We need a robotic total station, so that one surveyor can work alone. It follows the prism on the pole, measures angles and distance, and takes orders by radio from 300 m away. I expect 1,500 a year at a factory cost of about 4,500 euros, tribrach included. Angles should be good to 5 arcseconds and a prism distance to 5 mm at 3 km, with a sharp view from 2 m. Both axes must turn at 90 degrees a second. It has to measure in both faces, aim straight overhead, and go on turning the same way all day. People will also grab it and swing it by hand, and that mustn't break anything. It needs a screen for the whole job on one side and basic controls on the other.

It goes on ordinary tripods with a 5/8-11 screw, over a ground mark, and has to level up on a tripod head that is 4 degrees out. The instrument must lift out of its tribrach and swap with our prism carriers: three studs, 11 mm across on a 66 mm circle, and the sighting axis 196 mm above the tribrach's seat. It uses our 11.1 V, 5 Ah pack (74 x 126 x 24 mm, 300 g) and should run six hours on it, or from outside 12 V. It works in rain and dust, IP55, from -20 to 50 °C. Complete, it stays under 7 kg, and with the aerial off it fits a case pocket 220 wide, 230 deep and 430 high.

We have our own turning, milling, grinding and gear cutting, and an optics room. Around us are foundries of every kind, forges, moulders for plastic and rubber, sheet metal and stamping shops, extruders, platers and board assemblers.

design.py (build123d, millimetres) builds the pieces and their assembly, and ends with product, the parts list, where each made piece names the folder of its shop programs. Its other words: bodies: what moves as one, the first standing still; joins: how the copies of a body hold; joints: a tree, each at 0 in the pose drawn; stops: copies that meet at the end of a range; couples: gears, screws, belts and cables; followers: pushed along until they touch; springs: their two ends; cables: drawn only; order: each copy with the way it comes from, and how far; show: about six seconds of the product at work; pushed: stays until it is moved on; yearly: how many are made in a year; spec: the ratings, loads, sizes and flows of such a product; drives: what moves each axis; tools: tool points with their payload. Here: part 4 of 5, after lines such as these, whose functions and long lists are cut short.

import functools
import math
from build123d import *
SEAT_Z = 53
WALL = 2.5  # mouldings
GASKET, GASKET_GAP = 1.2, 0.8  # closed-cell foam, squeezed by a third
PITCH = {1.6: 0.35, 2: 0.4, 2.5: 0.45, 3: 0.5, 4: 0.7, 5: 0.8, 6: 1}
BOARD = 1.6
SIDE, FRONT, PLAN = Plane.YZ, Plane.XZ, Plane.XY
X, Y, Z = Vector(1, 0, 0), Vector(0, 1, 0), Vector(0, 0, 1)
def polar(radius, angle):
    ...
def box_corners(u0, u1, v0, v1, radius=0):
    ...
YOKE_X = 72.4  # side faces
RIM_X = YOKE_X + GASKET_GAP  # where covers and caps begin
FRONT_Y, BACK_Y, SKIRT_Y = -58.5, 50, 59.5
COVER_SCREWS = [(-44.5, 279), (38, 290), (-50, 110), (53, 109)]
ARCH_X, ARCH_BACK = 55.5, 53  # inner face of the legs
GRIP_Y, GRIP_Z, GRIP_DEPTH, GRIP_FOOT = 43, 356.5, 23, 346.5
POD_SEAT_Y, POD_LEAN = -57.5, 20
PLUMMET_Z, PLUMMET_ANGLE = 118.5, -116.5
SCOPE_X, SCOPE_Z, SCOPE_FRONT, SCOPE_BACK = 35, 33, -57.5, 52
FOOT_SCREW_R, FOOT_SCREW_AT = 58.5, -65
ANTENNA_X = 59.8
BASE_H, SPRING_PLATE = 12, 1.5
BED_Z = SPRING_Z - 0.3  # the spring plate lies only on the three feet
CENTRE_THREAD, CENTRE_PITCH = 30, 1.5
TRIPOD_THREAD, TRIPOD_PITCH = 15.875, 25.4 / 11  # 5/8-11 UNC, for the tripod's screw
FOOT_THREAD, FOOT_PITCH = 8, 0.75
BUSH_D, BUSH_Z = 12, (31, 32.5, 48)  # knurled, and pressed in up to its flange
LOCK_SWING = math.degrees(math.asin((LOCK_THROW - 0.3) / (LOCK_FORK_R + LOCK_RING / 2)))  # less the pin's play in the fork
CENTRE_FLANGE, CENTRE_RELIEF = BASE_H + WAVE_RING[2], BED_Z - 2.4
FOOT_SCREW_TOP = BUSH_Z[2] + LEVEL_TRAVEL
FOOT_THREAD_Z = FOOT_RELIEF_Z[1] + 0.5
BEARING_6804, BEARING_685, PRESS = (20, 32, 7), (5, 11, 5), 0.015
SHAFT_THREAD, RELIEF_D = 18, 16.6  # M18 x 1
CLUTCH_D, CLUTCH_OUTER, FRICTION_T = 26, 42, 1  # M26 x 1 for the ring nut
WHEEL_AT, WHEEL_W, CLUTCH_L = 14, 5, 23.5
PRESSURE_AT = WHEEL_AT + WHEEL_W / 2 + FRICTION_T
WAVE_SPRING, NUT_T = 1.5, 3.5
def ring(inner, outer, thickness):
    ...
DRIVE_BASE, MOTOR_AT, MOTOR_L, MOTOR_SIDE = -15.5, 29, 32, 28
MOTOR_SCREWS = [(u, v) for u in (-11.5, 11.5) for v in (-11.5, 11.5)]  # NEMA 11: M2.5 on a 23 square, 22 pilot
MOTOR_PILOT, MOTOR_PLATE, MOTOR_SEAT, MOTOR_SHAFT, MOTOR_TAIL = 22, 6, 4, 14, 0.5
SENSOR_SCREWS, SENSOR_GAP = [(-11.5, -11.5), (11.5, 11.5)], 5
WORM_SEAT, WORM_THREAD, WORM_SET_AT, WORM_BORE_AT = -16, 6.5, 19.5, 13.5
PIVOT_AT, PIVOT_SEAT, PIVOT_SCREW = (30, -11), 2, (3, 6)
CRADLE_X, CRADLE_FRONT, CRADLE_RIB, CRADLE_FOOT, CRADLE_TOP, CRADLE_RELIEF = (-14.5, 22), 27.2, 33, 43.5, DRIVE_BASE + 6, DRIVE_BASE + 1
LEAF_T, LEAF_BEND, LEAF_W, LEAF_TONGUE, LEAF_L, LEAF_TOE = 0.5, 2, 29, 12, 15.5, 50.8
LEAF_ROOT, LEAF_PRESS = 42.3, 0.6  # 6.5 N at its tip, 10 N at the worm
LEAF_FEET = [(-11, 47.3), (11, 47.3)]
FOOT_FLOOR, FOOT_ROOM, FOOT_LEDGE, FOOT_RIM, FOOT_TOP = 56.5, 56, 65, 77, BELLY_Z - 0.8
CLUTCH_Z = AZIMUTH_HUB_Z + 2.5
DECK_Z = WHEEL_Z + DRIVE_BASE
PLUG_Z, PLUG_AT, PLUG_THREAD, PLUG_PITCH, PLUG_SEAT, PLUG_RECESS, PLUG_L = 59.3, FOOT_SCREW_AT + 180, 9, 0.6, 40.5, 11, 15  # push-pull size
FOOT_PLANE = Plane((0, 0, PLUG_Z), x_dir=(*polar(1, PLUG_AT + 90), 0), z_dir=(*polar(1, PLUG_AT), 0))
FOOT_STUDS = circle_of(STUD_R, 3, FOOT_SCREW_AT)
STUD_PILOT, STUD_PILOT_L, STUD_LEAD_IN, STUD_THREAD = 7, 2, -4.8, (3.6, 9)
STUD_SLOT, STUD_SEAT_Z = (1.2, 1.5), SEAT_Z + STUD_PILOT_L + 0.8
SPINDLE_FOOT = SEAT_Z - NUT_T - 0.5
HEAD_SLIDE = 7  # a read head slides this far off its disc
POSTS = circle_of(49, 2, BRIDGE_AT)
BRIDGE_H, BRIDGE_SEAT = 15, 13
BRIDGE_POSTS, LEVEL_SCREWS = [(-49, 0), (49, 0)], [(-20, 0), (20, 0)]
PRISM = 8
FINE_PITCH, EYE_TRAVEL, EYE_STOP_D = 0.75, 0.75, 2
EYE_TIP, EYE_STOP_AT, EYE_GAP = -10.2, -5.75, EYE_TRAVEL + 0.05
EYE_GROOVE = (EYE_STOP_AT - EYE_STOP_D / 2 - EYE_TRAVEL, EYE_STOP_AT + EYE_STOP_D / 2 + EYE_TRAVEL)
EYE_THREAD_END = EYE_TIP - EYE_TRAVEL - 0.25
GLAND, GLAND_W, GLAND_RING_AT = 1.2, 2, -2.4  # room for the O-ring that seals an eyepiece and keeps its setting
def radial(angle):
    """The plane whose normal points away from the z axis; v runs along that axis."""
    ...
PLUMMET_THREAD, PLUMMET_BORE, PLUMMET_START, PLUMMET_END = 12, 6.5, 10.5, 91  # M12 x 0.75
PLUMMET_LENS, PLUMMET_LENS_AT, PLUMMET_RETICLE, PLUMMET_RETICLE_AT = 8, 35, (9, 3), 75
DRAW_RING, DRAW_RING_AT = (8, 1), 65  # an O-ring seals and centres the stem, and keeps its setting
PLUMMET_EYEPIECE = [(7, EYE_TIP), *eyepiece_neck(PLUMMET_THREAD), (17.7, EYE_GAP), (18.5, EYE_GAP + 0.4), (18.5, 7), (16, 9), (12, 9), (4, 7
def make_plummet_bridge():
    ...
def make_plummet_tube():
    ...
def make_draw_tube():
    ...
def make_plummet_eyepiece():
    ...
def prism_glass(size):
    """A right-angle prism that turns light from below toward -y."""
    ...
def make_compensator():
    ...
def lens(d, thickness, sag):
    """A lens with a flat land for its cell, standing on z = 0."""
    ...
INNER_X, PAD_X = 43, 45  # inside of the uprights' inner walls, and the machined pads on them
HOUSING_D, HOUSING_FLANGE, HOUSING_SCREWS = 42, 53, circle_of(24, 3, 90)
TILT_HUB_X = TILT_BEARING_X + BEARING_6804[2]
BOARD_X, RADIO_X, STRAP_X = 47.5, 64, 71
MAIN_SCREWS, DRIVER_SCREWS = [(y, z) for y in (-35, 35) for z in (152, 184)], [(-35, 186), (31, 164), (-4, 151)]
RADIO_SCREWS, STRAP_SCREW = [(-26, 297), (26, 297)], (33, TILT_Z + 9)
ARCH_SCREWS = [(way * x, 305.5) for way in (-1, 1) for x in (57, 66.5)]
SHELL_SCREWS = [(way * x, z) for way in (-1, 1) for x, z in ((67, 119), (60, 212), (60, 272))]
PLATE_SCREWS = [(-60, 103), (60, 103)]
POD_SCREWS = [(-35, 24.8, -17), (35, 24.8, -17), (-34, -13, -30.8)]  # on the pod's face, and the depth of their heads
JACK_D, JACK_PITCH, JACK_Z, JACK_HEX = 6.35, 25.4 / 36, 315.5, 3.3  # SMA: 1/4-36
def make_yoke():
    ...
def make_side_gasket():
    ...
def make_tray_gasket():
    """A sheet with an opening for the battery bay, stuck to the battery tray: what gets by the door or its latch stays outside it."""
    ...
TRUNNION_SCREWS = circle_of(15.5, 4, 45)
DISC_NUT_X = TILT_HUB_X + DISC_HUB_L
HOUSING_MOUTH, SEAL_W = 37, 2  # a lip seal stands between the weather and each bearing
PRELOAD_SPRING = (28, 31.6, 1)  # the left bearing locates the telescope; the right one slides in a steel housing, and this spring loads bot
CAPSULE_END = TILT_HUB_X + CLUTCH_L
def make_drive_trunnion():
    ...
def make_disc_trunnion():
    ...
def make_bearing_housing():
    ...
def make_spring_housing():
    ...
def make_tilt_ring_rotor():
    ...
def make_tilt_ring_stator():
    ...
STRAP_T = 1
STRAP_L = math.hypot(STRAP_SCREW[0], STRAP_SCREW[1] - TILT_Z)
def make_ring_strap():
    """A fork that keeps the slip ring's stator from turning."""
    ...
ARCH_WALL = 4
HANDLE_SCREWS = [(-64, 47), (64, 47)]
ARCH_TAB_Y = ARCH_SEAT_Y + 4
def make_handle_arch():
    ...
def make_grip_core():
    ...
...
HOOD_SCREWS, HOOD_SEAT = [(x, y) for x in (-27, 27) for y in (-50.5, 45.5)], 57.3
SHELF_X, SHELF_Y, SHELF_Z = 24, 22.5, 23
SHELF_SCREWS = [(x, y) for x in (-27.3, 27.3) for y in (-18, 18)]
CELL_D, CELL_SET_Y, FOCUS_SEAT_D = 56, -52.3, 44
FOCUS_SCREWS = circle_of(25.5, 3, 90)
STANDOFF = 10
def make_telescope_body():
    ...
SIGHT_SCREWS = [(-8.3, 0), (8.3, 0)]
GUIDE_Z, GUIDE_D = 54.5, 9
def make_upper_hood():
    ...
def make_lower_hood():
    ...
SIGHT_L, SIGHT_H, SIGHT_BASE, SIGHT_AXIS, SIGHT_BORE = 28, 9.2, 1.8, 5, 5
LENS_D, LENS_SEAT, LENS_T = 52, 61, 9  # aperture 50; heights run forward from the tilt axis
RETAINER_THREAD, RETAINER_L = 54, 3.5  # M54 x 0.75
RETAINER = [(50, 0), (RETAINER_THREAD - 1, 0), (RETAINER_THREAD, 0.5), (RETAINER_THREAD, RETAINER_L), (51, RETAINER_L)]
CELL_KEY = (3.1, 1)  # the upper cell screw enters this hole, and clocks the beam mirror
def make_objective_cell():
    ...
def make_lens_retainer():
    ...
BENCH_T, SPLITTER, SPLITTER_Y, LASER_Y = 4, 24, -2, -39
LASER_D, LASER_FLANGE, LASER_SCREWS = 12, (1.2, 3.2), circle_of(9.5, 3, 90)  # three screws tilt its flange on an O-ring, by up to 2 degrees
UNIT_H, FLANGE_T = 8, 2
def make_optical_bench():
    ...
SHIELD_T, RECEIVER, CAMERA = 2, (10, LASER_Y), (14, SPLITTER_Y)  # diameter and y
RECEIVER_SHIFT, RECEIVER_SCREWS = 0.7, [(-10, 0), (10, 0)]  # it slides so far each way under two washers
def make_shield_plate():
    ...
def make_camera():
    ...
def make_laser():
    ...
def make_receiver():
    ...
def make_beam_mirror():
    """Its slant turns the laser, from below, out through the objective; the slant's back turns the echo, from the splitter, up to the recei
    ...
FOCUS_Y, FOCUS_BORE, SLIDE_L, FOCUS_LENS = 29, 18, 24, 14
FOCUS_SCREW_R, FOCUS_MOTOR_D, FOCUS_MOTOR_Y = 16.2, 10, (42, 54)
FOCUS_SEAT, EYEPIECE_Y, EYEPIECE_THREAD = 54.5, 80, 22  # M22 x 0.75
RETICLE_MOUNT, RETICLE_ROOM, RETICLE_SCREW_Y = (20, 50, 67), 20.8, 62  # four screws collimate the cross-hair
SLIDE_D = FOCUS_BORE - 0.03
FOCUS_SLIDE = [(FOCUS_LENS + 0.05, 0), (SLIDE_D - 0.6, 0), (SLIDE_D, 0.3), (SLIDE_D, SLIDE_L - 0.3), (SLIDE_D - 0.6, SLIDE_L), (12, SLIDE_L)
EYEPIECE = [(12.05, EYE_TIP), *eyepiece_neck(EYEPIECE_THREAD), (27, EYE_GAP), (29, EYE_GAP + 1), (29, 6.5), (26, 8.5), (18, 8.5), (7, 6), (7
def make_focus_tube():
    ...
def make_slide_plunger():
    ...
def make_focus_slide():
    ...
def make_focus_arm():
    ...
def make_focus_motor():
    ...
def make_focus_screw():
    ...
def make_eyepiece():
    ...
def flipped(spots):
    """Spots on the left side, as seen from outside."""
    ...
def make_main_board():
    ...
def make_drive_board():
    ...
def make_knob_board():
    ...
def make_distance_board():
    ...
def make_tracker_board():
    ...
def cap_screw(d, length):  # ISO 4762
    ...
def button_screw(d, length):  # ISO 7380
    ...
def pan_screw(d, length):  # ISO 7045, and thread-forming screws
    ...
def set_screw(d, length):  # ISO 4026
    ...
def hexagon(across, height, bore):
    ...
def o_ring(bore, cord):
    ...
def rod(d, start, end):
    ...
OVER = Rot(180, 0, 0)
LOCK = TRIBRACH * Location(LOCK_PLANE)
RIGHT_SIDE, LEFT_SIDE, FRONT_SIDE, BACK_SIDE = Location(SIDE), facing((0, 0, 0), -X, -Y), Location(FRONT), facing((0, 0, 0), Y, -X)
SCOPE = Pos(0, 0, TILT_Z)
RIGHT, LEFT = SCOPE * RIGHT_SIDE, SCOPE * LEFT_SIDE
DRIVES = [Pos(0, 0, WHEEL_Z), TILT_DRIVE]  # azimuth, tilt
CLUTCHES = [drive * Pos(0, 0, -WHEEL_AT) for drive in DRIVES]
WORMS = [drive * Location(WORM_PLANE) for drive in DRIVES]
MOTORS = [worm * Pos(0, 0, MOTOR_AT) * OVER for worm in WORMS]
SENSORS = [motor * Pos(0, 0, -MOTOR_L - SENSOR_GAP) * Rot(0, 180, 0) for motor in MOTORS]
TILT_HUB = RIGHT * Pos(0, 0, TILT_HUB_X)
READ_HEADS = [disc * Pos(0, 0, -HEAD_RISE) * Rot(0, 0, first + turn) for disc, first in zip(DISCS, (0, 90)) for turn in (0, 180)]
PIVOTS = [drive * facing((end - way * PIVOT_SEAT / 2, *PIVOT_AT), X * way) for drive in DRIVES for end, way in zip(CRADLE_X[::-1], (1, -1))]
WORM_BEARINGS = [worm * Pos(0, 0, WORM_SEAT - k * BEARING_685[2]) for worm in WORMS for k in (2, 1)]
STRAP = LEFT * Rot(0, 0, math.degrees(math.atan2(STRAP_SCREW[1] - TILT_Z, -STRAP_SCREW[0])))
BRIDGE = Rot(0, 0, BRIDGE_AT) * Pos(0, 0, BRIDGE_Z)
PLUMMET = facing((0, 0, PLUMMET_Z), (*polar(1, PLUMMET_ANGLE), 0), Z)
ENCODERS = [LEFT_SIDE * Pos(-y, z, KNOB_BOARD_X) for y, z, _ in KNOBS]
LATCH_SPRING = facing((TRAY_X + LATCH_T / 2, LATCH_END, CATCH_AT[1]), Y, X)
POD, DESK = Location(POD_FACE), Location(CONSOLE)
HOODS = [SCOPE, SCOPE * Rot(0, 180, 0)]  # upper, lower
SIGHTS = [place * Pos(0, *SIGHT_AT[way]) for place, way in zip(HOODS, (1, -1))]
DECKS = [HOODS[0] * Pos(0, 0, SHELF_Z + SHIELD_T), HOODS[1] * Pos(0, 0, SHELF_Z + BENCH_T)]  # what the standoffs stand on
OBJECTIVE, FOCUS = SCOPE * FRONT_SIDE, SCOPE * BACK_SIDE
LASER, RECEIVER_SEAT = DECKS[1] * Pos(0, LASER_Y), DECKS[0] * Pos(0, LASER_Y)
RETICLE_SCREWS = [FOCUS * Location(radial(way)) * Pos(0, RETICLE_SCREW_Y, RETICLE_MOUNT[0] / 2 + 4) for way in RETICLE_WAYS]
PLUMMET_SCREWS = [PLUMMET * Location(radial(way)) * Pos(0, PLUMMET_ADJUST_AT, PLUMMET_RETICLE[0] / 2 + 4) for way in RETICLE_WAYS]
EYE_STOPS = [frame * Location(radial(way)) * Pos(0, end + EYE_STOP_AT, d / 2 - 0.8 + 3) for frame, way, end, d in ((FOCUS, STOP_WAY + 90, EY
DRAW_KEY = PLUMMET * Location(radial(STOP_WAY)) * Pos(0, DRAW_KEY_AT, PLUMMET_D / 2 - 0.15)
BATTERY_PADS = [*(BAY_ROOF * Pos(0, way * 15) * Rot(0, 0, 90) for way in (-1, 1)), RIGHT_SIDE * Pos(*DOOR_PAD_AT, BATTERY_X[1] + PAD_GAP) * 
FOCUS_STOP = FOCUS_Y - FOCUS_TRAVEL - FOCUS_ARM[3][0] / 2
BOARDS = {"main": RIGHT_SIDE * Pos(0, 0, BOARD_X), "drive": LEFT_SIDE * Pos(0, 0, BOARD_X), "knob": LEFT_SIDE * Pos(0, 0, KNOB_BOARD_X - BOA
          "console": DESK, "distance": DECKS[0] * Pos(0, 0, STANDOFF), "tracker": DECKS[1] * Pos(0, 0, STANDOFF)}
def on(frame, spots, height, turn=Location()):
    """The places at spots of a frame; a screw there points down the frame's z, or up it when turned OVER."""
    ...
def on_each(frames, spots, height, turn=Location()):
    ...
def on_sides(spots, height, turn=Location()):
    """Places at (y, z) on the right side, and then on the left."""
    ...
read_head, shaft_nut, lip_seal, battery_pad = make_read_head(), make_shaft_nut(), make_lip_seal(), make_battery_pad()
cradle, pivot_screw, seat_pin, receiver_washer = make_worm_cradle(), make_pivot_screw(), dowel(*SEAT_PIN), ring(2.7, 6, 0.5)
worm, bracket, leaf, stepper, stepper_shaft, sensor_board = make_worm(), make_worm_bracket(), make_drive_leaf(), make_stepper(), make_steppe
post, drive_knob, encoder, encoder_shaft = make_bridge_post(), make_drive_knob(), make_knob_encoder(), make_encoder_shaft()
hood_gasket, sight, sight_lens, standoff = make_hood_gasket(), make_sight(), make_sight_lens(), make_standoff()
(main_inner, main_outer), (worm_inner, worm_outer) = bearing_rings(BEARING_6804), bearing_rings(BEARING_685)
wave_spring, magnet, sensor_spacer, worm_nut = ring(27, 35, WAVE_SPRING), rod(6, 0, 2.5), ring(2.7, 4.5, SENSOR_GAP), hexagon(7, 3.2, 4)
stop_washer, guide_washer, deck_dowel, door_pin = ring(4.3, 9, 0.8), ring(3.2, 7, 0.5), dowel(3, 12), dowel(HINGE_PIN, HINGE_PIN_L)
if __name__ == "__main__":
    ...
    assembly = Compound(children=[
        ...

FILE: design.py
        *[place * Pos(5, 0, WORM_SET_AT) * RIGHT_SIDE * set_screw(3, 3) for place in WORMS],  # Worm screw
        *[place * Pos(0, 0, WORM_SEAT - 2 * BEARING_685[2]) * OVER * worm_nut for place in WORMS],  # Worm nut
        *[place * worm_inner for place in WORM_BEARINGS],  # Worm bearing inner
        *[place * worm_outer for place in WORM_BEARINGS],  # Worm bearing outer
        *[place * bracket for place in DRIVES],  # Worm bracket
        *[place * leaf for place in DRIVES],  # Drive leaf
        *[place * cradle for place in DRIVES],  # Worm cradle
        *[place * pivot_screw for place in PIVOTS],  # Pivot screw
        *[place * cap_screw(2.5, 10) for place in on_each(DRIVES, LEAF_FEET, CRADLE_TOP + LEAF_T)],  # Leaf screw
        *[place * stepper for place in MOTORS],  # Stepper
        *[place * stepper_shaft for place in MOTORS],  # Stepper shaft
        *[place * cap_screw(2.5, 8) for place in on_each(MOTORS, MOTOR_SCREWS, MOTOR_SEAT)],  # Motor screw
        *[place * Pos(0, 0, -MOTOR_L - MOTOR_TAIL) * OVER * magnet for place in MOTORS],  # Motor magnet
        *[place * sensor_spacer for place in on_each(MOTORS, SENSOR_SCREWS, -MOTOR_L - SENSOR_GAP)],  # Sensor spacer
        *[place * sensor_board for place in SENSORS],  # Sensor board
        *[place * cap_screw(2.5, 10) for place in on_each(SENSORS, flipped(SENSOR_SCREWS), BOARD)],  # Sensor screw
        *[place * post for place in on(Location(), POSTS, DECK_Z)],  # Bridge post
        BRIDGE * make_plummet_bridge(),  # Plummet bridge-1
        *[place * cap_screw(4, 45) for place in on(BRIDGE, BRIDGE_POSTS, BRIDGE_SEAT)],  # Bridge screw
        BRIDGE * Pos(0, 0, (BRIDGE_H - PRISM) / 2) * prism_glass(PRISM),  # Plummet prism-1
        BRIDGE * Pos(0, 0, BRIDGE_H) * make_compensator(),  # Compensator-1
        *[place * cap_screw(2.5, 8) for place in on(BRIDGE, LEVEL_SCREWS, BRIDGE_H + 2.5)],  # Compensator screw
        PLUMMET * make_plummet_tube(),  # Plummet tube-1
        PLUMMET * Pos(0, 0, PLUMMET_LENS_AT) * OVER * lens(PLUMMET_LENS - 0.05, 2, 0.2),  # Plummet lens-1
        PLUMMET * make_draw_tube(),  # Draw tube-1
        PLUMMET * Pos(0, 0, DRAW_RING_AT) * o_ring(*DRAW_RING),  # Draw O-ring-1
        DRAW_KEY * set_screw(EYE_STOP_D, 3),  # Draw stop-1
        PLUMMET * Pos(0, 0, PLUMMET_RETICLE_AT) * rod(PLUMMET_RETICLE[0], 0, PLUMMET_RETICLE[1]),  # Plummet reticle-1
        *[place * set_screw(2, 4) for place in PLUMMET_SCREWS],  # Plummet screw
        *[place * set_screw(EYE_STOP_D, 3) for place in EYE_STOPS],  # Eyepiece stop
        PLUMMET * Pos(0, 0, PLUMMET_END) * make_plummet_eyepiece(),  # Plummet eyepiece-1
        PLUMMET * Pos(0, 0, PLUMMET_END + GLAND_RING_AT) * o_ring(10.5, 1.5),  # Plummet O-ring-1
        PLUMMET * Pos(0, 0, PLUMMET_END + PLUMMET_EYEPIECE[-1][1]) * OVER * lens(6.95, 3, 0.4),  # Plummet eye lens-1
        Location() * make_yoke(),  # Yoke-1
        RIGHT * make_disc_trunnion(),  # Disc trunnion-1
        LEFT * make_drive_trunnion(),  # Drive trunnion-1
        *[place * button_screw(3, 10) for place in on_each((RIGHT, LEFT), TRUNNION_SCREWS, SCOPE_X)],  # Trunnion screw
        RIGHT * make_spring_housing(),  # Spring housing-1
        TILT_HUB * ring(*PRELOAD_SPRING),  # Preload spring-1
        LEFT * make_bearing_housing(),  # Bearing housing-1
        *[place * Pos(0, 0, HOUSING_MOUTH + 0.3) * lip_seal for place in (RIGHT, LEFT)],  # Lip seal
        *[place * cap_screw(2.5, 8) for place in on_each((RIGHT, LEFT), HOUSING_SCREWS, PAD_X + 3)],  # Housing screw
        STRAP * make_tilt_ring_rotor(),  # Tilt slip ring rotor-1
        STRAP * make_tilt_ring_stator(),  # Tilt slip ring stator-1
        STRAP * Pos(0, 0, STRAP_X) * make_ring_strap(),  # Ring strap-1
        STRAP * Pos(STRAP_L, 0, STRAP_X + STRAP_T) * cap_screw(2.5, 6),  # Strap screw-1
        BOARDS["main"] * make_main_board(),  # Main board-1
        BOARDS["drive"] * make_drive_board(),  # Drive board-1
        *[place * pan_screw(2.5, 6) for place in on(BOARDS["main"], MAIN_SCREWS, BOARD) + on(BOARDS["drive"], flipped(DRIVER_SCREWS), BOARD)],  # Board screw
        *[place * make_cable_clip() for place in on(RIGHT_SIDE, CLIP_AT, INNER_X)],  # Cable clip
        Location() * make_radio(),  # Radio-1
        *[place * pan_screw(2.5, 6) for place in on(RIGHT_SIDE, RADIO_SCREWS, RADIO_X + BOARD)],  # Radio screw
        Pos(ANTENNA_X, 0, JACK_Z) * make_antenna_jack(),  # Antenna jack-1
        Pos(ANTENNA_X, 0, JACK_Z + JACK_HEX) * Rot(0, 0, -45) * make_antenna(),  # Antenna-1
        Location() * make_handle_arch(),  # Handle arch-1
        *[place * button_screw(4, 10) for place in on(BACK_SIDE, ARCH_SCREWS, ARCH_TAB_Y)],  # Arch screw
        RIGHT_SIDE * Pos(GRIP_Y, GRIP_Z) * make_grip_core(),  # Grip core-1
        Location() * make_grip(),  # Grip-1
        *[place * button_screw(4, 12) for place in on_sides([(GRIP_Y, GRIP_Z)], ARCH_X + ARCH_WALL)],  # Grip screw
        Location() * make_handle_cap(),  # Handle cap-1
        *[place * cap_screw(2.5, 6) for place in on(Location(), HANDLE_SCREWS, HANDLE_SEAT)],  # Handle screw
        RIGHT_SIDE * Pos(0, 0, -YOKE_X - GASKET) * make_side_gasket(),  # Side gasket-1
        RIGHT_SIDE * Pos(0, 0, YOKE_X) * make_tray_gasket(),  # Tray gasket-1
        Location() * make_right_cover(),  # Right cover-1
        Location() * make_left_cover(),  # Left cover-1
        *[place * cap_screw(2.5, 20) for place in on_sides(COVER_SCREWS, COVER_SEAT_X)],  # Cover screw
        Location() * make_upper_right_cap(),  # Upper right cap-1
        Location() * make_lower_right_cap(),  # Lower right cap-1
        Location() * make_upper_left_cap(),  # Upper left cap-1
        Location() * make_lower_left_cap(),  # Lower left cap-1
        *[place * pan_screw(2.9, 9.5) for place in on_sides(CAP_SCREWS[True] + CAP_SCREWS[False], RIM_X + TAB_SEAT, OVER)],  # Cap screw
        BOARDS["knob"] * make_knob_board(),  # Knob board-1
        *[place * pan_screw(2.2, 6.5) for place in on(BOARDS["knob"], flipped(KNOB_BOARD_SCREWS), 0, OVER)],  # Knob board screw
        *[place * encoder for place in ENCODERS],  # Knob encoder
        *[place * encoder_shaft for place in ENCODERS],  # Encoder shaft
        *[place * Pos(0, 0, ENCODER_BODY + KNOB_GLAND[1] / 2) * o_ring(ENCODER_THREAD, 2) for place in ENCODERS],  # Knob O-ring
        *[place * Pos(0, 0, KNOB_SEAT_X - KNOB_BOARD_X) * hexagon(10, 2, ENCODER_THREAD) for place in ENCODERS],  # Encoder nut
        *[place * Pos(0, 0, KNOB_RISE + KNOB_CLIP_AT) * ring(*KNOB_CLIP) for place in ENCODERS],  # Knob clip
        ENCODERS[0] * Pos(0, 0, KNOB_RISE) * make_focus_knob(),  # Focus knob-1
        *[place * Pos(0, 0, KNOB_RISE) * drive_knob for place in ENCODERS[1:]],  # Drive knob
        LEFT_SIDE * Pos(*SIDE_KEY_AT, KNOB_BOARD_X) * make_side_key(),  # Side key-1
        Location() * make_battery_tray(),  # Battery tray-1
        *[place * pan_screw(2.9, 9.5) for place in on(RIGHT_SIDE, TRAY_SCREWS, TRAY_SEAT, OVER)],  # Tray screw
        Location() * make_battery_contacts(),  # Battery contacts-1
        RIGHT_SIDE * Pos(*CONTACTS_AT, BATTERY_X[0] - GASKET_GAP) * make_contact_gasket(),  # Contact gasket-1
        *[place * battery_pad for place in BATTERY_PADS],  # Battery pad
        Location() * make_battery(),  # Battery-1
        Location() * make_battery_door(),  # Battery door-1
        *[Pos(HINGE[0], y - HINGE_PIN_L / 2, HINGE[1]) * BACK_SIDE * door_pin for y in TRAY_LUGS],  # Door pin
        RIGHT_SIDE * Pos(*CATCH_AT, TRAY_X - 0.1) * OVER * pan_screw(2.2, 9.5),  # Catch screw-1
        Location() * make_door_latch(),  # Door latch-1
        LATCH_SPRING * make_latch_spring(),  # Latch spring-1
        *[place * guide_washer for place in on(RIGHT_SIDE, LATCH_GUIDES, GUIDE_X)],  # Guide washer
        *[place * pan_screw(2.2, 6.5) for place in on(RIGHT_SIDE, LATCH_GUIDES, GUIDE_X + 0.5)],  # Guide screw
        Location() * make_front_pod(),  # Front pod-1
        FRONT_SIDE * Pos(0, 0, -POD_SEAT_Y - GASKET_GAP) * make_pod_gasket(),  # Pod gasket-1
        FRONT_SIDE * Pos(PLUMMET_GASKET_X, PLUMMET_Z, -PLUMMET_GASKET_Y) * make_plummet_gasket(),  # Plummet gasket-1
        *[POD * Pos(*spot) * OVER * pan_screw(2.9, 13) for spot in POD_SCREWS],  # Pod screw
        POD * Pos(0, 0, -WALL - WINDOW_T) * make_pod_window(),  # Pod window-1
        POD * block(POD_LCD, PLAN, POD_BOARD_AT, -WALL - WINDOW_T - 0.1),  # Pod display-1
        POD * Pos(0, 0, POD_BOARD_AT) * make_pod_keys(),  # Pod keys-1
        BOARDS["display"] * make_display_board(),  # Display board-1
        *[place * pan_screw(2.2, 6.5) for place in on(BOARDS["display"], POD_BOARD_SCREWS, 0, OVER)],  # Display screw
        Location() * make_rear_shell(),  # Rear shell-1
        *[BACK_SIDE * Pos(-x, z, shell_seat(z) + SHELL_FLOOR) * cap_screw(3, 6) for x, z in SHELL_SCREWS],  # Shell screw
        DESK * make_console_bezel(),  # Console bezel-1
        DESK * Pos(0, 0, BOARD) * make_console_keys(),  # Console keys-1
        DESK * block(TOUCHSCREEN, PLAN, BOARD, BEZEL_H - WALL),  # Touchscreen-1
        BOARDS["console"] * make_console_board(),  # Console board-1
        DESK * block(COMPUTER, PLAN, -4, 0),  # Computer-1
        DESK * make_bezel_gasket(),  # Bezel gasket-1
        BACK_SIDE * Pos(0, 0, SKIRT_Y) * make_duct_gasket(),  # Duct gasket-1
        *[place * ring(2.7, 6, 0.5) for place in on(DESK, CONSOLE_SCREWS, -WALL, OVER)],  # Sealing washer
        *[place * pan_screw(2.2, 9.5) for place in on(DESK, CONSOLE_SCREWS, -WALL - 0.5, OVER)],  # Console screw
        Location() * make_console_plate(),  # Console plate-1
        *[place * cap_screw(3, 6) for place in on(BACK_SIDE, PLATE_SCREWS, SKIRT_Y + PLATE_T)],  # Plate screw
        Location() * make_console_chin(),  # Console chin-1
        *[place * pan_screw(2.9, 9.5) for place in on(Location(CHIN), CHIN_SCREWS, PLATE_T)],  # Chin screw
        SCOPE * make_telescope_body(),  # Telescope body-1
        OBJECTIVE * make_objective_cell(),  # Objective cell-1
        *[place * Pos(0, CELL_SET_Y, CELL_D / 2 + 4 - depth) * set_screw(3, 4) for place, depth in zip(HOODS, (CELL_KEY[1], 0))],  # Cell screw
        OBJECTIVE * Pos(0, 0, LENS_SEAT) * lens(LENS_D, LENS_T, 2.5),  # Objective lens-1
        OBJECTIVE * Pos(0, 0, LENS_SEAT + LENS_T) * make_lens_retainer(),  # Lens retainer-1
        SCOPE * make_beam_mirror(),  # Beam mirror-1
        SCOPE * Pos(0, 0, -SHELF_Z) * make_optical_bench(),  # Optical bench-1
        SCOPE * Pos(0, SPLITTER_Y) * block(box_corners(-SPLITTER / 2, SPLITTER / 2, -SPLITTER / 2, SPLITTER / 2), PLAN, -SPLITTER / 2, SPLITTER / 2),  # Splitter prism-1
        LASER * make_laser(),  # Laser-1
        LASER * Pos(0, 0, LASER_FLANGE[0] / 2) * o_ring(LASER_D, 1.5),  # Laser O-ring-1
        *[place * cap_screw(2.5, 8) for place in on(LASER, LASER_SCREWS, LASER_FLANGE[1])],  # Laser screw
        SCOPE * Pos(0, 0, SHELF_Z) * make_shield_plate(),  # Shield plate-1
        RECEIVER_SEAT * make_receiver(),  # Receiver-1
        *[place * receiver_washer for place in on(RECEIVER_SEAT, RECEIVER_SCREWS, FLANGE_T)],  # Receiver washer
        *[place * cap_screw(2.5, 5) for place in on(RECEIVER_SEAT, RECEIVER_SCREWS, FLANGE_T + 0.5)],  # Receiver screw
        DECKS[0] * Pos(0, CAMERA[1]) * make_camera(),  # Camera-1
        *[place * standoff for place in on_each(DECKS, SHELF_SCREWS, 0)],  # Standoff
        BOARDS["distance"] * make_distance_board(),  # Distance board-1
        BOARDS["tracker"] * make_tracker_board(),  # Tracker board-1
        *[place * pan_screw(2.5, 6) for place in on_each(DECKS, SHELF_SCREWS, STANDOFF + BOARD)],  # Standoff screw
        FOCUS * make_focus_tube(),  # Focus tube-1
        *[place * cap_screw(2.5, 8) for place in on(FOCUS, flipped(FOCUS_SCREWS), FOCUS_SEAT)],  # Focus tube screw
        FOCUS * Pos(0, 0, FOCUS_Y - SLIDE_L / 2) * make_focus_slide(),  # Focus slide-1
        FOCUS * Pos(0, 0, FOCUS_Y - SLIDE_L / 2 + FOCUS_SLIDE[-1][1]) * OVER * lens(FOCUS_LENS, 2.4, -1),  # Focus lens-1
        FOCUS * Pos(0, 0, FOCUS_Y) * FRONT_SIDE * make_focus_arm(),  # Focus arm-1
        FOCUS * Pos(0, -FOCUS_SCREW_R) * make_focus_motor(),  # Focus motor-1
        FOCUS * Pos(0, -FOCUS_SCREW_R) * make_focus_screw(),  # Focus screw-1
        FOCUS * Pos(0, -FOCUS_SCREW_R, FOCUS_STOP) * OVER * hexagon(5.5, 2.4, 3),  # Focus stop-1
        FOCUS * Location(radial(90)) * Pos(0, FOCUS_Y, SLIDE_D / 2) * make_slide_plunger(),  # Slide plunger-1
        FOCUS * rod(*RETICLE_MOUNT),  # Erecting prism-1
        *[place * set_screw(3, 4) for place in RETICLE_SCREWS],  # Reticle screw
        FOCUS * Pos(0, 0, EYEPIECE_Y) * make_eyepiece(),  # Eyepiece-1
        FOCUS * Pos(0, 0, EYEPIECE_Y + GLAND_RING_AT) * o_ring(20.5, 1.5),  # Eyepiece O-ring-1
        FOCUS * Pos(0, 0, EYEPIECE_Y + EYEPIECE[-1][1]) * OVER * lens(12, 8, 0.8),  # Eye lens-1
        *[place * Pos(0, 0, SCOPE_Z) * hood_gasket for place in HOODS],  # Hood gasket
        HOODS[0] * make_upper_hood(),  # Upper hood-1
        HOODS[1] * make_lower_hood(),  # Lower hood-1
        *[place * cap_screw(2.5, 30) for place in on_each(HOODS, HOOD_SCREWS, HOOD_SEAT)],  # Hood screw
        HOODS[1] * FRONT_SIDE * Pos(0, GUIDE_Z) * rod(GUIDE_D - 0.05, 46, 55),  # Guide light-1
        *[place * sight for place in SIGHTS],  # Sight
        *[place * FRONT_SIDE * Pos(0, SIGHT_AXIS) * sight_lens for place in SIGHTS],  # Sight lens
        *[place * pan_screw(2.2, 6.5) for place in on_each(SIGHTS, SIGHT_SCREWS, SIGHT_BASE)],  # Sight screw
    ])


# ---------------------------------------------------------------- the product
CAST, ALUMINIUM, STAINLESS, BRASS, PLASTIC = "aluminium A356", "aluminium 6061-T6", "stainless steel 303", "brass C360", "PC-ABS"
HARD_STAINLESS = "stainless steel 420"
BLUE, PALE, WHITE, BLACK = "#3579bd plastic", "#cfcfcd plastic", "#dededc plastic", "#26262a plastic"
LENS = "#0a0a0e plastic"
SILVER, DARK, ANODISED = "#b4b4b9 paint", "#29292c paint", "#1b1b1e anodised"


def made(name, material, finish, **more):
    return {name: {"folder": name.lower().replace(" ", "_"), "material": material, "finish": finish, **more}}


def unit(name, what, material, finish, grams, **more):
    return {name: {"bought": what, "material": material, "finish": finish, "grams": grams, **more}}


def thread(male, d, pitch, start, end, plane=PLAN, spots=((0, 0),)):
    return [{"male": male, "d": d, "pitch": pitch, "from": list(plane.from_local_coords((*spot, start))), "to": list(plane.from_local_coords((*spot, end)))} for spot in spots]


def each(name, count=1, first=1):
    return [f"{name}-{number}" for number in range(first, first + count)]


def way_of(frame, local=Z):
    """A direction of a frame, as seen in the product."""
    return [round(part, 6) for part in (frame * Pos(local)).position - frame.position]


def spot_of(frame, *local):
    return [round(part, 4) for part in (frame * Pos(*local)).position]


def put(copies, way=None, travel=40, **more):
    step = {"put": [copies] if isinstance(copies, str) else copies, **more}
    return step | {"from": list(way), "travel": travel} if way else step


def built(name, steps, *way, **more):
    """Builds a group aside, and puts it in."""
    return [{"group": name, "steps": steps}, put("@" + name, *way, **more)]


def members(steps):
    return [copy for step in steps for copy in (members(step["steps"]) if "group" in step else step["put"]) if copy[0] != "@"]

STANDARD = {  # the motor magnets are magnetised across their diameter
    "ISO4762 M2.5x4": ["Guard screw"], "ISO4762 M2.5x5": ["Keeper screw", "Receiver screw"], "ISO4762 M2.5x6": ["Head screw", "Strap screw", "Handle screw"],
    "ISO4762 M2.5x8": ["Laser screw", "Motor screw", "Compensator screw", "Focus tube screw", "Housing screw"], "ISO4762 M2.5x10": ["Sensor screw", "Leaf screw"], "ISO4762 M2.5x20": ["Cover screw"], "ISO4762 M2.5x30": ["Hood screw"],
    "ISO4762 M3x6": ["Shell screw", "Plate screw"], "ISO4762 M3x8": ["Sleeve screw"], "ISO4762 M4x10": ["Deck screw"], "ISO4762 M4x45": ["Bridge screw"],
    "ISO7380 M3x10": ["Trunnion screw"], "ISO7380 M4x6": ["Stop screw"], "ISO7380 M4x10": ["Arch screw"], "ISO7380 M4x12": ["Grip screw"], "ISO7045 M2.5x6": ["Board screw", "Radio screw", "Standoff screw"],
    "TAPPING 2.2x6.5": ["Knob board screw", "Display screw", "Sight screw", "Guide screw"], "TAPPING 2.2x9.5": ["Catch screw", "Console screw"], "NYLON M2.5": ["Sealing washer"],
    "ORING 7x2": ["Knob O-ring"], "ORING 8x1": ["Draw O-ring"], "ORING 10.5x1.5": ["Plummet O-ring"], "ORING 12x1.5": ["Laser O-ring"], "ORING 20.5x1.5": ["Eyepiece O-ring"],
    "TAPPING 2.9x9.5": ["Cap screw", "Tray screw", "Chin screw"], "TAPPING 2.9x13": ["Pod screw"], "ISO4026 M3x3": ["Worm screw"], "ISO4026 M3x4": ["Lock screw", "Hub screw", "Cell screw", "Reticle screw"],
    "ISO4026 M2x3": ["Eyepiece stop", "Draw stop"], "ISO4026 M2x4": ["Plummet screw"], "ISO7089 M2.5": ["Receiver washer"],
    "ISO2338 2x8": ["Lock stop"], "ISO2338 3x12": ["Lock pin", "Deck dowel"], "ISO4032 M3": ["Focus stop"], "ISO4032 M4": ["Worm nut"], "ISO7089 M3": ["Guide washer"], "ISO7089 M4": ["Stop washer"],
    "BEARING 6804": ["Axis bearing inner", "Axis bearing outer"], "BEARING 685": ["Worm bearing inner", "Worm bearing outer"], "MAGNET 6x2.5": ["Motor magnet"]}
STEPPER = "stepper motor NEMA 11, 32 long, two shaft ends, 0.67 A, 0.06 N m"
FOCUS_STEPPER = "stepper motor 10 mm with M3 lead screw, 5 V 0.2 A, 0.8 mN m"
AZIMUTH_BEARING = "angular contact ball bearing 71804, 20 x 32 x 7, 25 degrees, P4, matched for light preload"
AZIMUTH_RING, TILT_RING = "flat PCB slip ring, 52 bore, 77 across, 6 ways, 2 A", "capsule slip ring 12.4 mm, 6 ways, 2 A"
ENCODER = "sealed rotary encoder EC12, 24 steps, M7 bush, 6 mm D shaft, 20 high"
WAVE_SPRINGS = ["Azimuth wave spring-1", "Tilt wave spring-1"]
PIECES = {
    **made("Base plate", CAST, DARK, threads=thread(False, CENTRE_THREAD, CENTRE_PITCH, 0, BED_Z)),
    **made("Spring plate", "stainless spring steel 301", "blackened steel"),
    **made("Centre plate", STAINLESS, "blackened steel", threads=thread(True, CENTRE_THREAD, CENTRE_PITCH, 2, CENTRE_RELIEF) + thread(False, TRIPOD_THREAD, TRIPOD_PITCH, 2, BASE_H + 5)),
    **made("Foot screw", HARD_STAINLESS, "blackened steel", threads=thread(True, FOOT_THREAD, FOOT_PITCH, FOOT_THREAD_Z, FOOT_SCREW_TOP)),
    **made("Foot knob", PLASTIC, BLACK), **made("Foot cap", PLASTIC, BLACK), **made("Lock knob", PLASTIC, BLACK),
    **made("Foot bush", BRASS, "brass", threads=thread(False, FOOT_THREAD, FOOT_PITCH, BUSH_Z[0], BUSH_Z[2])),
    **made("Tribrach body", CAST, DARK),
    **made("Lock ring", "stainless steel 304", "stainless steel"), **made("Lock keeper", "stainless steel 304", "stainless steel"), **made("Lock shaft", STAINLESS, "stainless steel"),
    **made("Foot", ALUMINIUM, ANODISED, threads=thread(False, 5, PITCH[5], STUD_SEAT_Z, FOOT_LEDGE, PLAN, FOOT_STUDS) + thread(False, PLUG_THREAD, PLUG_PITCH, FOOT_ROOM / 2, PLUG_SEAT, FOOT_PLANE)),
    **made("Stud", STAINLESS, "stainless steel", threads=thread(True, 5, PITCH[5], *STUD_THREAD)),
    **made("Spindle", HARD_STAINLESS, "stainless steel", threads=thread(True, SHAFT_THREAD, 1, SPINDLE_FOOT, SEAT_Z - 0.6) + thread(True, SHAFT_THREAD, 1, CLUTCH_Z + 11, CLUTCH_Z + CLUTCH_L)),
    **made("Shaft nut", STAINLESS, "stainless steel", threads=thread(False, SHAFT_THREAD, 1, 0, NUT_T)),
    **made("Inner spacer", HARD_STAINLESS, "stainless steel"), **made("Azimuth hub", ALUMINIUM, "aluminium"), **made("Disc guard", "stainless steel 304", "stainless steel"),
    **made("Sleeve", HARD_STAINLESS, "stainless steel"), **made("Deck", CAST, SILVER), **made("Disc hub", ALUMINIUM, "aluminium"),
    **made("Clutch hub", STAINLESS, "stainless steel", threads=thread(False, SHAFT_THREAD, 1, 11, CLUTCH_L) + thread(True, CLUTCH_D, 1, PRESSURE_AT, CLUTCH_L)),
    **made("Friction disc", "cork", "cork"), **made("Pressure ring", "stainless steel 304", "stainless steel"),
    **made("Clutch nut", STAINLESS, "stainless steel", threads=thread(False, CLUTCH_D, 1, 0, NUT_T)),
    **made("Worm wheel", "phosphor bronze", "bronze"), **made("Worm", "alloy steel 42CrMo4", "steel"), **made("Worm bracket", ALUMINIUM, "aluminium"),
    **made("Drive leaf", "stainless spring steel 301", "stainless steel", flexible=True), **made("Worm cradle", STAINLESS, "stainless steel"), **made("Bridge post", ALUMINIUM, "aluminium"),
    **made("Plummet bridge", ALUMINIUM, "aluminium", threads=thread(False, PLUMMET_THREAD, FINE_PITCH, 9, 18, FRONT, [(0, BRIDGE_H / 2)])),
    **made("Plummet tube", ALUMINIUM, ANODISED, threads=thread(True, PLUMMET_THREAD, FINE_PITCH, PLUMMET_START, 16)),
    **made("Plummet eyepiece", ALUMINIUM, ANODISED, threads=thread(True, PLUMMET_THREAD, FINE_PITCH, EYE_TIP, EYE_GROOVE[0])),
    **made("Yoke", CAST, SILVER), **made("Handle arch", CAST, SILVER), **made("Bearing housing", ALUMINIUM, ANODISED), **made("Spring housing", HARD_STAINLESS, "stainless steel"),
    **made("Disc trunnion", HARD_STAINLESS, "stainless steel", threads=thread(True, SHAFT_THREAD, 1, DISC_NUT_X + 0.5, DISC_NUT_X + 4)),
    **made("Drive trunnion", HARD_STAINLESS, "stainless steel", threads=thread(True, SHAFT_THREAD, 1, TILT_HUB_X + 11, CAPSULE_END)),
    **made("Ring strap", "stainless steel 304", "stainless steel"), **made("Grip core", ALUMINIUM, "aluminium"), **made("Grip", "rubber EPDM", "black rubber"),
    **made("Handle cap", PLASTIC, BLUE), **made("Right cover", PLASTIC, BLUE), **made("Left cover", PLASTIC, BLUE), **made("Rear shell", PLASTIC, BLUE), **made("Console chin", PLASTIC, BLUE),
    **made("Upper right cap", PLASTIC, PALE), **made("Lower right cap", PLASTIC, PALE), **made("Upper left cap", PLASTIC, PALE), **made("Lower left cap", PLASTIC, PALE),
    **{name: entry for kind in ("Side", "Tray", "Pod", "Plummet", "Duct", "Bezel", "Hood", "Contact") for name, entry in made(kind + " gasket", "foam", "#4a4a4e rubber").items()}, **made("Battery pad", "foam", "#4a4a4e rubber"),
    **made("Focus knob", PLASTIC, BLACK), **made("Drive knob", PLASTIC, BLACK), **made("Side key", "rubber EPDM", "black rubber"),
    **made("Battery tray", PLASTIC, BLACK), **made("Battery door", PLASTIC, BLUE), **made("Door latch", "acetal (POM)", BLUE), **made("Latch spring", "stainless steel 304", "stainless steel"),
    **made("Front pod", PLASTIC, WHITE), **made("Pod window", "acrylic", "clear"), **made("Pod keys", "silicone", "#9a9a9c rubber"),
    **made("Console bezel", PLASTIC, WHITE), **made("Console keys", "silicone", "#9a9a9c rubber"), **made("Console plate", "aluminium 5052-H32", "aluminium"),
    **made("Telescope body", CAST, SILVER), **made("Upper hood", PLASTIC, PALE), **made("Lower hood", PLASTIC, PALE), **made("Sight", PLASTIC, BLACK),
    **made("Objective cell", ALUMINIUM, ANODISED, threads=thread(False, RETAINER_THREAD, 0.75, 69, 74)),
    **made("Lens retainer", ALUMINIUM, ANODISED, threads=thread(True, RETAINER_THREAD, 0.75, RETAINER[2][1], RETAINER_L)),
    **made("Optical bench", ALUMINIUM, ANODISED), **made("Shield plate", "aluminium 5052-H32", "aluminium"),
    **made("Focus tube", ALUMINIUM, ANODISED, threads=thread(False, EYEPIECE_THREAD, FINE_PITCH, EYEPIECE_Y + EYE_THREAD_END, EYEPIECE_Y + EYE_GROOVE[0] + EYE_TRAVEL)),
    **made("Eyepiece", ALUMINIUM, ANODISED, threads=thread(True, EYEPIECE_THREAD, FINE_PITCH, EYE_TIP, EYE_GROOVE[0])),
    **made("Focus slide", BRASS, "brass"), **made("Focus arm", BRASS, "brass", threads=thread(False, 3, PITCH[3], -2.5, 2.5, FRONT, [(0, FOCUS_SCREW_R)])),
    **made("Draw tube", BRASS, "#1b1b1e paint", threads=thread(False, PLUMMET_THREAD, FINE_PITCH, PLUMMET_END + EYE_THREAD_END, PLUMMET_END + EYE_GROOVE[0] + EYE_TRAVEL)),
    **{name: entry for kind in ("Main", "Drive", "Knob", "Display", "Console", "Distance", "Tracker", "Sensor") for name, entry in made(kind + " board", "FR4", "green").items()},
    **{name: {"bought": what} for what, names in STANDARD.items() for name in names},
    **unit("Stepper", STEPPER, "steel", "black paint", 105, threads=thread(False, 2.5, PITCH[2.5], 0, -5, PLAN, MOTOR_SCREWS) + thread(False, 2.5, PITCH[2.5], -MOTOR_L, 4.5 - MOTOR_L, PLAN, SENSOR_SCREWS)),
    **unit("Stepper shaft", STEPPER, "steel", "steel", 7),
    **unit("Focus motor", FOCUS_STEPPER, "steel", "steel", 4), **unit("Focus screw", FOCUS_STEPPER, "steel", "steel", 1.5, threads=thread(True, 3, PITCH[3], 18, FOCUS_MOTOR_Y[0] - 0.3)),
    **unit("Azimuth slip ring rotor", AZIMUTH_RING, "PA6", BLACK, 12), **unit("Azimuth slip ring stator", AZIMUTH_RING, "FR4", "green", 8),
    **unit("Tilt slip ring rotor", TILT_RING, "PA6", BLACK, 5), **unit("Tilt slip ring stator", TILT_RING, "PA6", BLACK, 2),
    **unit("Knob encoder", ENCODER, "steel", "steel", 2, threads=thread(True, ENCODER_THREAD, 0.75, ENCODER_BODY + 2, ENCODER_BUSH)), **unit("Encoder shaft", ENCODER, "PA6", BLACK, 0.6),
    **unit("Encoder nut", "panel nut M7 x 0.75, 10 across, 2 thick", "steel", "zinc steel", 0.7, threads=thread(False, ENCODER_THREAD, 0.75, 0, 2)),
    **unit("Azimuth bearing inner", AZIMUTH_BEARING, "bearing steel 100Cr6", "steel", 6), **unit("Azimuth bearing outer", AZIMUTH_BEARING, "bearing steel 100Cr6", "steel", 12),
    **unit("Lip seal", "low-drag shaft seal 23 x 32 x 2", "rubber NBR", "black rubber", 1),
    **unit("Pivot screw", "set screw ISO 4027 M3 x 6, cone point, hardened", "steel", "blackened steel", 0.25, threads=thread(True, 3, PITCH[3], 1.5, PIVOT_SCREW[1])),
    **unit("Seat pin", "hardened dowel pin ISO 8734, 3 x 8, martensitic stainless", HARD_STAINLESS, "stainless steel", 0.45),
    **unit("Slide plunger", "spring plunger M3 x 7 with acetal ball, 2 N", "stainless steel 303", "stainless steel", 0.2, threads=thread(True, 3, PITCH[3], 0.65, 7.3)),
    **unit("Azimuth wave spring", "wave spring washer 27 x 35, 2.4 free, 50 N at 1.5", "spring steel", "steel", 1.5),
    **unit("Tilt wave spring", "wave spring washer 27 x 35, 2.4 free, 30 N at 1.5", "spring steel", "steel", 1.2),
    **unit("Lock spring", "wave spring washer 45 x 53, 3 free, 150 N at 1.5", "stainless spring steel 301", "stainless steel", 3),
    **unit("Seat spring", "wave spring washer 45 x 53, 3.6 free, 150 N at 2.1", "stainless spring steel 301", "stainless steel", 3),
    **unit("Preload spring", "bearing preload wave spring 28 x 31.6, 2.5 free, 60 N at 1", "stainless spring steel 301", "stainless steel", 0.5),
    **unit("Knob clip", "spring compression ring 9.6 x 3 for knobs", "spring steel", "blackened steel", 0.2, flexible=True), **unit("Cable clip", "self-adhesive cable clip 8 x 6", "PA6", BLACK, 0.2),
    **unit("Cable bush", "insulating bush 2.6 x 4 x 4.5", "PA6", BLACK, 0.1), **unit("Sensor spacer", "spacer 2.7 x 4.5 x 5", "brass", "brass", 0.4),
    **unit("Standoff", "standoff M2.5 x 10, male and female", "brass", "brass", 1.5, threads=thread(True, 2.5, PITCH[2.5], 0, -8) + thread(False, 2.5, PITCH[2.5], STANDOFF, STANDOFF - 6)),
    **unit("Vial", "circular vial 15 mm, 8 arcminutes", "glass", "#cfe07a plastic", 3),
    **unit("Foot socket", "sealed push-pull socket size 0B, M9 x 0.6, 6 poles, 2.5 A, for 12 V and USB", "brass", "chrome", 4, threads=thread(True, PLUG_THREAD, PLUG_PITCH, PLUG_SEAT - 9, PLUG_SEAT)),
    **unit("Azimuth disc", "glass code disc 79 x 46 x 2", "glass", "clear", 16), **unit("Plummet reticle", "glass reticle in a brass cell 9 x 3", "brass", "brass", 1),
    **unit("Code disc", "glass code disc 79 x 30 x 2", "glass", "clear", 21), **unit("Read head", "optical read head, LED and line sensor, 5 V 30 mA", "PA6", BLACK, 6),
    **unit("Compensator", "two-axis liquid tilt sensor, 5.5 arcminutes, 5 V 20 mA", "aluminium", ANODISED, 35),
    **unit("Plummet prism", "right-angle prism 8 mm", "glass", "clear", 0.7), **unit("Plummet lens", "achromatic lens 8 mm, f 43", "glass", "clear", 0.3), **unit("Plummet eye lens", "eyepiece lens 7 mm, f 18", "glass", "clear", 0.3),
    **unit("Plummet window", "plane glass window 12.4 x 2", "glass", "clear", 0.6),
    **unit("Objective lens", "coated achromatic lens 52 mm, f 97", "glass", LENS, 70), **unit("Beam mirror", "prism 8 x 8 x 26, its slant silvered", "glass", LENS, 2.8),
    **unit("Splitter prism", "dichroic splitter prism 24 mm", "glass", "clear", 35), **unit("Focus lens", "concave lens 14 mm, f -24.5", "glass", "clear", 1.1),
    **unit("Erecting prism", "erecting prism with reticle, in a 20 mm mount", "glass", "clear", 14), **unit("Eye lens", "eyepiece lens group 12 mm, f 9", "glass", "clear", 2.5),
    **unit("Sight lens", "collimator rod lens 5.4 mm", "glass", LENS, 1.4),
    **unit("Laser", "laser module 660 nm, class 3R, 200 MHz input, power control, shutter and reference fibre port, 5 V 80 mA", "brass", "brass", 16), **unit("Receiver", "avalanche photodiode receiver 200 MHz with filter, bias control and reference fibre port, 5 V 20 mA", "brass", "brass", 7),
    **unit("Camera", "tracking camera module with illuminator, 5 V 120 mA", "aluminium", ANODISED, 8), **unit("Guide light", "red and green LED guide light with lens, 5 V 40 mA", "PC", LENS, 1),
    **unit("Pod display", "monochrome LCD module 96 x 49, 3.3 V", "glass", "#aeb8a6 plastic", 8), **unit("Touchscreen", "3.5 inch colour touchscreen module, 3.3 V 150 mA", "glass", LENS, 45),
    **unit("Computer", "computer module 26 x 20, ARM 800 MHz, 256 MB RAM, 4 GB flash, clock with backup cell, 5 V 150 mA", "FR4", "green", 5),
    **unit("Radio", "2.4 GHz radio modem module, 5 V 150 mA", "steel", "steel", 14),
    **unit("Antenna jack", "SMA bulkhead jack, nickel-plated", "brass", "chrome", 4, threads=thread(True, JACK_D, JACK_PITCH, -6.5, 0) + thread(True, JACK_D, JACK_PITCH, JACK_HEX, 9)),
    **unit("Antenna", "2.4 GHz whip antenna, SMA", "TPE", BLACK, 20, threads=thread(False, JACK_D, JACK_PITCH, 0, 6)),
    **unit("Door pin", "hardened pin 2 x 10, knurled in the middle", HARD_STAINLESS, "stainless steel", 0.25),
    **unit("Battery", "lithium-ion battery 11.1 V 5 Ah with protection and thermistor", "ABS", BLACK, 300), **unit("Battery contacts", "sealed spring contact block, 4 poles, 3 A, 1.2 travel", "PA6", BLACK, 2),
}


def bearing(name, number):
    return [f"{name} bearing inner-{number}", f"{name} bearing outer-{number}"]


def disc_steps(n, hub, disc, out):
    """The read heads slide in over the disc's edge."""
    heads = [put(f"Read head-{k + 1}", path=[way_of(READ_HEADS[k], X * HEAD_SLIDE), list(out * 40)]) for k in (2 * n - 2, 2 * n - 1)]
    return [*built(f"disc {n}", [put(hub), put(disc, out)], out), *heads, put(each("Head screw", 4, 4 * n - 3), out)]


def clutch_steps(n):
    out = way_of(CLUTCHES[n - 1])
    stack = (f"Friction disc-{2 * n - 1}", f"Worm wheel-{n}", f"Friction disc-{2 * n}", f"Pressure ring-{n}", WAVE_SPRINGS[n - 1], f"Clutch nut-{n}")
    return [put(f"Clutch hub-{n}", out), put(f"Hub screw-{n}", path=[way_of(CLUTCHES[n - 1], X * 12), way_of(CLUTCHES[n - 1], Z * 40)]), *(put(copy, out) for copy in stack)]


def drive_steps(n):
    """The worm on its motor, in its bracket and on its cradle; it is pushed into mesh and screwed down."""
    drive = DRIVES[n - 1]
    tail, nose, back = way_of(drive, X), way_of(drive, -X), way_of(drive, Y)
    motor = [put([f"Stepper-{n}", f"Stepper shaft-{n}"]), put(f"Motor magnet-{n}", tail), put(each("Sensor spacer", 2, 2 * n - 1), tail), put(f"Sensor board-{n}", tail),
             put(each("Sensor screw", 2, 2 * n - 1), tail), put(f"Worm-{n}", nose), put(f"Worm screw-{n}", back)]
    steps = [put(f"Worm bracket-{n}"), put(bearing("Worm", 2 * n - 1), tail, 65), put(bearing("Worm", 2 * n), tail, 65), put(f"Pivot screw-{2 * n - 1}", tail),
             *built(f"motor {n}", motor, tail, 70), put(each("Motor screw", 4, 4 * n - 3), nose, 60),
             put(f"Worm nut-{n}", nose), put(f"Worm cradle-{n}", path=[way_of(drive, X * -1.2), way_of(drive, Z * -20)]), put(f"Pivot screw-{2 * n}", nose)]
    return [*built(f"drive {n}", steps, path=[way_of(drive, Y * 1.6), way_of(drive, Z * 45)]), put(f"Drive leaf-{n}", path=[way_of(drive, Y * (LEAF_PRESS + 0.3)), way_of(drive, Z * 45)]),
            put(each("Leaf screw", 2, 2 * n - 1), way_of(drive))]


def hood_steps(n, name, out, inner=()):
    sight = [put(f"Sight-{n}"), put(f"Sight lens-{n}", -Y)]
    steps = [put(name), *inner, *built(f"sight {n}", sight, out), put(each("Sight screw", 2, 2 * n - 1), out)]
    return [put(f"Hood gasket-{n}", out), *built(f"hood {n}", steps, out, 60), put(each("Hood screw", 4, 4 * n - 3), out, 60)]


def cap_steps(side, first, out):
    return [put(f"Upper {side} cap-1", path=[list(out * -1), [0, 0, 40]]), put(f"Lower {side} cap-1", path=[list(out * -1), [0, 0, -40]]), put(each("Cap screw", 4, first), -out)]


LOCK_OUT, POD_OUT, DESK_OUT, PLUMMET_OUT = (Vector(way_of(frame)) for frame in (LOCK, POD, DESK, PLUMMET))
FOOT_WAYS = [(*polar(1, FOOT_SCREW_AT + 120 * k), 0) for k in range(3)]
AZIMUTH_STEPS = [
    put("Sleeve-1"), put(bearing("Azimuth", 2), -Z), put("Inner spacer-1", Z), put(bearing("Azimuth", 1), Z), *built("spindle", [put("Spindle-1"), put("Plummet window-1", -Z)], -Z, 70),
    *built("foot", [put("Foot-1"), put("Foot socket-1", way_of(Location(FOOT_PLANE))), put(each("Stud", 3), -Z), put(["Azimuth slip ring rotor-1", "Azimuth slip ring stator-1"], Z)], -Z), put("Shaft nut-1", -Z)]
BASE_STEPS = [put("Base plate-1"), put(each("Seat pin", 6), Z), *built("foot screws", [put("Spring plate-1"), *(put(f"Foot screw-{k + 1}", way) for k, way in enumerate(FOOT_WAYS))], Z), put("Seat spring-1", Z, 60),
              put("Centre plate-1", Z, 60), put(each("Foot knob", 3), Z, 50)]
TRIBRACH_STEPS = [
    *built("tribrach body", [put("Tribrach body-1"), put(each("Foot bush", 3), -Z), put("Vial-1", Z)], -Z), put("Lock spring-1", -Z),
    put("Lock ring-1", -Z, turn={"at": [0, 0, 0], "axis": [0, 0, 1], "angle": -2 * LOCK_SWING}), put("Lock keeper-1", -Z), put(each("Keeper screw", 3), -Z),
    *built("lock", [put("Lock shaft-1"), put("Lock pin-1", -LOCK_OUT), put("Lock stop-1", Z), put("Lock knob-1", LOCK_OUT)], LOCK_OUT, 50), put("Lock screw-1", -Z),
    *built("base", BASE_STEPS, -Z, 50), put(each("Stop washer", 3), Z, 70), put(each("Stop screw", 3), Z, 70), put(each("Foot cap", 3), Z, 70)]
DECK_STEPS = [
    *built("deck", [put("Deck-1"), put(each("Deck dowel", 2), Z)], Z, 50), put([*each("Sleeve screw", 4), "Cable bush-1"], Z, 50), *disc_steps(1, "Azimuth hub-1", "Azimuth disc-1", Z),
    put("Disc guard-1", Z), put(each("Guard screw", 3), Z), *clutch_steps(1), *drive_steps(1), put(each("Bridge post", 2), Z),
    *built("bridge", [put("Plummet bridge-1"), put("Plummet prism-1", Z), put("Compensator-1", Z), put(each("Compensator screw", 2), Z)], Z), put(each("Bridge screw", 2), Z, 70)]
PLUMMET_EYE_STEPS = [put("Plummet eyepiece-1"), put("Plummet eye lens-1", -PLUMMET_OUT), put("Plummet O-ring-1", -PLUMMET_OUT)]
EYE_STEPS = [put("Eyepiece-1"), put("Eye lens-1", -Y), put("Eyepiece O-ring-1", -Y)]
SLIDE_STEPS = [put("Focus slide-1"), put("Focus lens-1", -Y), put("Focus arm-1", -Z), put(["Focus motor-1", "Focus screw-1"], Y), put("Focus stop-1", -Y)]
FOCUS_STEPS = [put("Focus tube-1"), *built("focus slide", SLIDE_STEPS, -Y, 50), put("Slide plunger-1", Z), put("Erecting prism-1", Y),
               *(put(f"Reticle screw-{n}", way_of(place)) for n, place in enumerate(RETICLE_SCREWS, 1)), *built("eyepiece", EYE_STEPS, Y), put("Eyepiece stop-1", way_of(EYE_STOPS[0]))]
DRAW_STEPS = [put("Draw tube-1"), put("Draw O-ring-1", -PLUMMET_OUT), put("Plummet reticle-1", PLUMMET_OUT), *(put(f"Plummet screw-{n}", way_of(place)) for n, place in enumerate(PLUMMET_SCREWS, 1)),
              *built("plummet eyepiece", PLUMMET_EYE_STEPS, PLUMMET_OUT), put("Eyepiece stop-2", way_of(EYE_STOPS[1]))]
PLUMMET_STEPS = [put("Plummet tube-1"), put("Plummet lens-1", -PLUMMET_OUT), *built("draw tube", DRAW_STEPS, PLUMMET_OUT), put("Draw stop-1", way_of(DRAW_KEY))]
TELESCOPE_STEPS = [
    put("Telescope body-1"),
    *built("bench", [put("Optical bench-1"), put("Splitter prism-1", Z)], -Z, 60), put(each("Standoff", 4, 5), -Z),
    *built("shield", [put("Shield plate-1"), put("Camera-1", Z)], Z), put(each("Standoff", 4), Z),
    *built("objective", [put("Objective cell-1"), put("Objective lens-1", -Y), put("Lens retainer-1", -Y), put("Beam mirror-1", Y)], -Y), put("Cell screw-1", Z), put("Cell screw-2", -Z),
    *built("focus unit", FOCUS_STEPS, Y, 50), put(each("Focus tube screw", 3), Y, 50),
    *built("laser", [put("Laser-1"), put("Laser O-ring-1", Z)], -Z), put(each("Laser screw", 3), -Z), put("Receiver-1", Z), put(each("Receiver washer", 2), Z), put(each("Receiver screw", 2), Z),
    put("Distance board-1", Z), put(each("Standoff screw", 4), Z), put("Tracker board-1", -Z), put(each("Standoff screw", 4, 5), -Z),
    *hood_steps(2, "Lower hood-1", -Z, [put("Guide light-1", -Y)])]
UPPER_HOOD_STEPS = hood_steps(1, "Upper hood-1", Z)  # goes on once the slip ring's lead is plugged in
POD_STEPS = [put("Front pod-1"), put("Plummet gasket-1", Y), put("Pod window-1", -POD_OUT), put("Pod keys-1", -POD_OUT), *built("display", [put("Display board-1"), put("Pod display-1", POD_OUT)], -POD_OUT), put(each("Display screw", 4), -POD_OUT)]
YOKE_STEPS = [
    put("Yoke-1"), put("Pod gasket-1", -Y), *built("pod", POD_STEPS, POD_OUT), put(each("Pod screw", 3), path=[list(POD_OUT * -20), [0, 0, -70]]),
    *built("telescope", TELESCOPE_STEPS, -Y, 160), put("Disc trunnion-1", X, 60), put("Drive trunnion-1", -X, 60), put(each("Trunnion screw", 4), X, 60), put(each("Trunnion screw", 4, 5), -X, 60),
    *built("right bearing", [put("Spring housing-1"), put("Preload spring-1", -X), put(bearing("Axis", 1), -X), put("Lip seal-1", -X)], X), put(each("Housing screw", 3), X),
    *built("left bearing", [put("Bearing housing-1"), put(bearing("Axis", 2), X), put("Lip seal-2", X)], -X), put(each("Housing screw", 3, 4), -X),
    put(each("Cable clip", 2), X), *disc_steps(2, "Disc hub-1", "Code disc-1", X), put("Shaft nut-2", X), *clutch_steps(2), *drive_steps(2),
    put(["Tilt slip ring rotor-1", "Tilt slip ring stator-1"], -X), put("Ring strap-1", -X), put("Strap screw-1", -X), *UPPER_HOOD_STEPS,
    put("Main board-1", X), put(each("Board screw", 4), X), put("Drive board-1", -X), put(each("Board screw", 3, 5), -X), put("Radio-1", X), put(each("Radio screw", 2), X), put("Antenna jack-1", Z)]
CONSOLE_STEPS = [put("Console bezel-1"), put(["Console keys-1", "Touchscreen-1"], -DESK_OUT), *built("console board", [put("Console board-1"), put("Computer-1", -DESK_OUT)], -DESK_OUT)]
SHELL_STEPS = [put("Rear shell-1"), put("Bezel gasket-1", DESK_OUT), *built("console", CONSOLE_STEPS, DESK_OUT), put(each("Sealing washer", 4), -DESK_OUT), put(each("Console screw", 4), -DESK_OUT)]
HANDLE_STEPS = [put("Handle arch-1"), *built("grip", [put("Grip core-1"), put("Grip-1", X, 120)], -Y), put("Grip screw-1", X), put("Grip screw-2", -X)]
RIGHT_STEPS = [
    put("Right cover-1"), *cap_steps("right", 1, X), *built("tray", [put("Battery tray-1"), put("Battery contacts-1", -X), put("Contact gasket-1", X), put(each("Battery pad", 2), path=[[0, 0, -3], [40, 0, 0]])], -X, 50), put(each("Tray screw", 4), -X),
    *built("latch", [put("Door latch-1"), put("Latch spring-1", Y)], X), put(each("Guide washer", 2), X), put(each("Guide screw", 2), X), put("Battery-1", X),
    *built("door", [put("Battery door-1"), put("Battery pad-3", -X)], X),
    *(put(f"Door pin-{n}", path=[[0, way * 11, 0], [0, 0, -4], [-40, 0, 0]]) for n, way in ((1, -1), (2, 1))), put("Catch screw-1", -X), put("Tray gasket-1", -X)]
KNOB_NAMES = {"focus knob": "Focus knob-1", "tilt knob": "Drive knob-1", "azimuth knob": "Drive knob-2"}
LEFT_STEPS = [
    put("Left cover-1"), *cap_steps("left", 5, -X), put("Side key-1", X),
    *built("knob board", [put("Knob board-1"), *(put([f"Knob encoder-{n}", f"Encoder shaft-{n}"], -X) for n in (1, 2, 3)), put(each("Knob O-ring", 3), -X)], X, 50), put(each("Knob board screw", 5), X), put(each("Encoder nut", 3), -X),
    *(step for n, (name, knob) in enumerate(KNOB_NAMES.items(), 1) for step in built(name, [put(knob), put(f"Knob clip-{n}", X)], -X))]
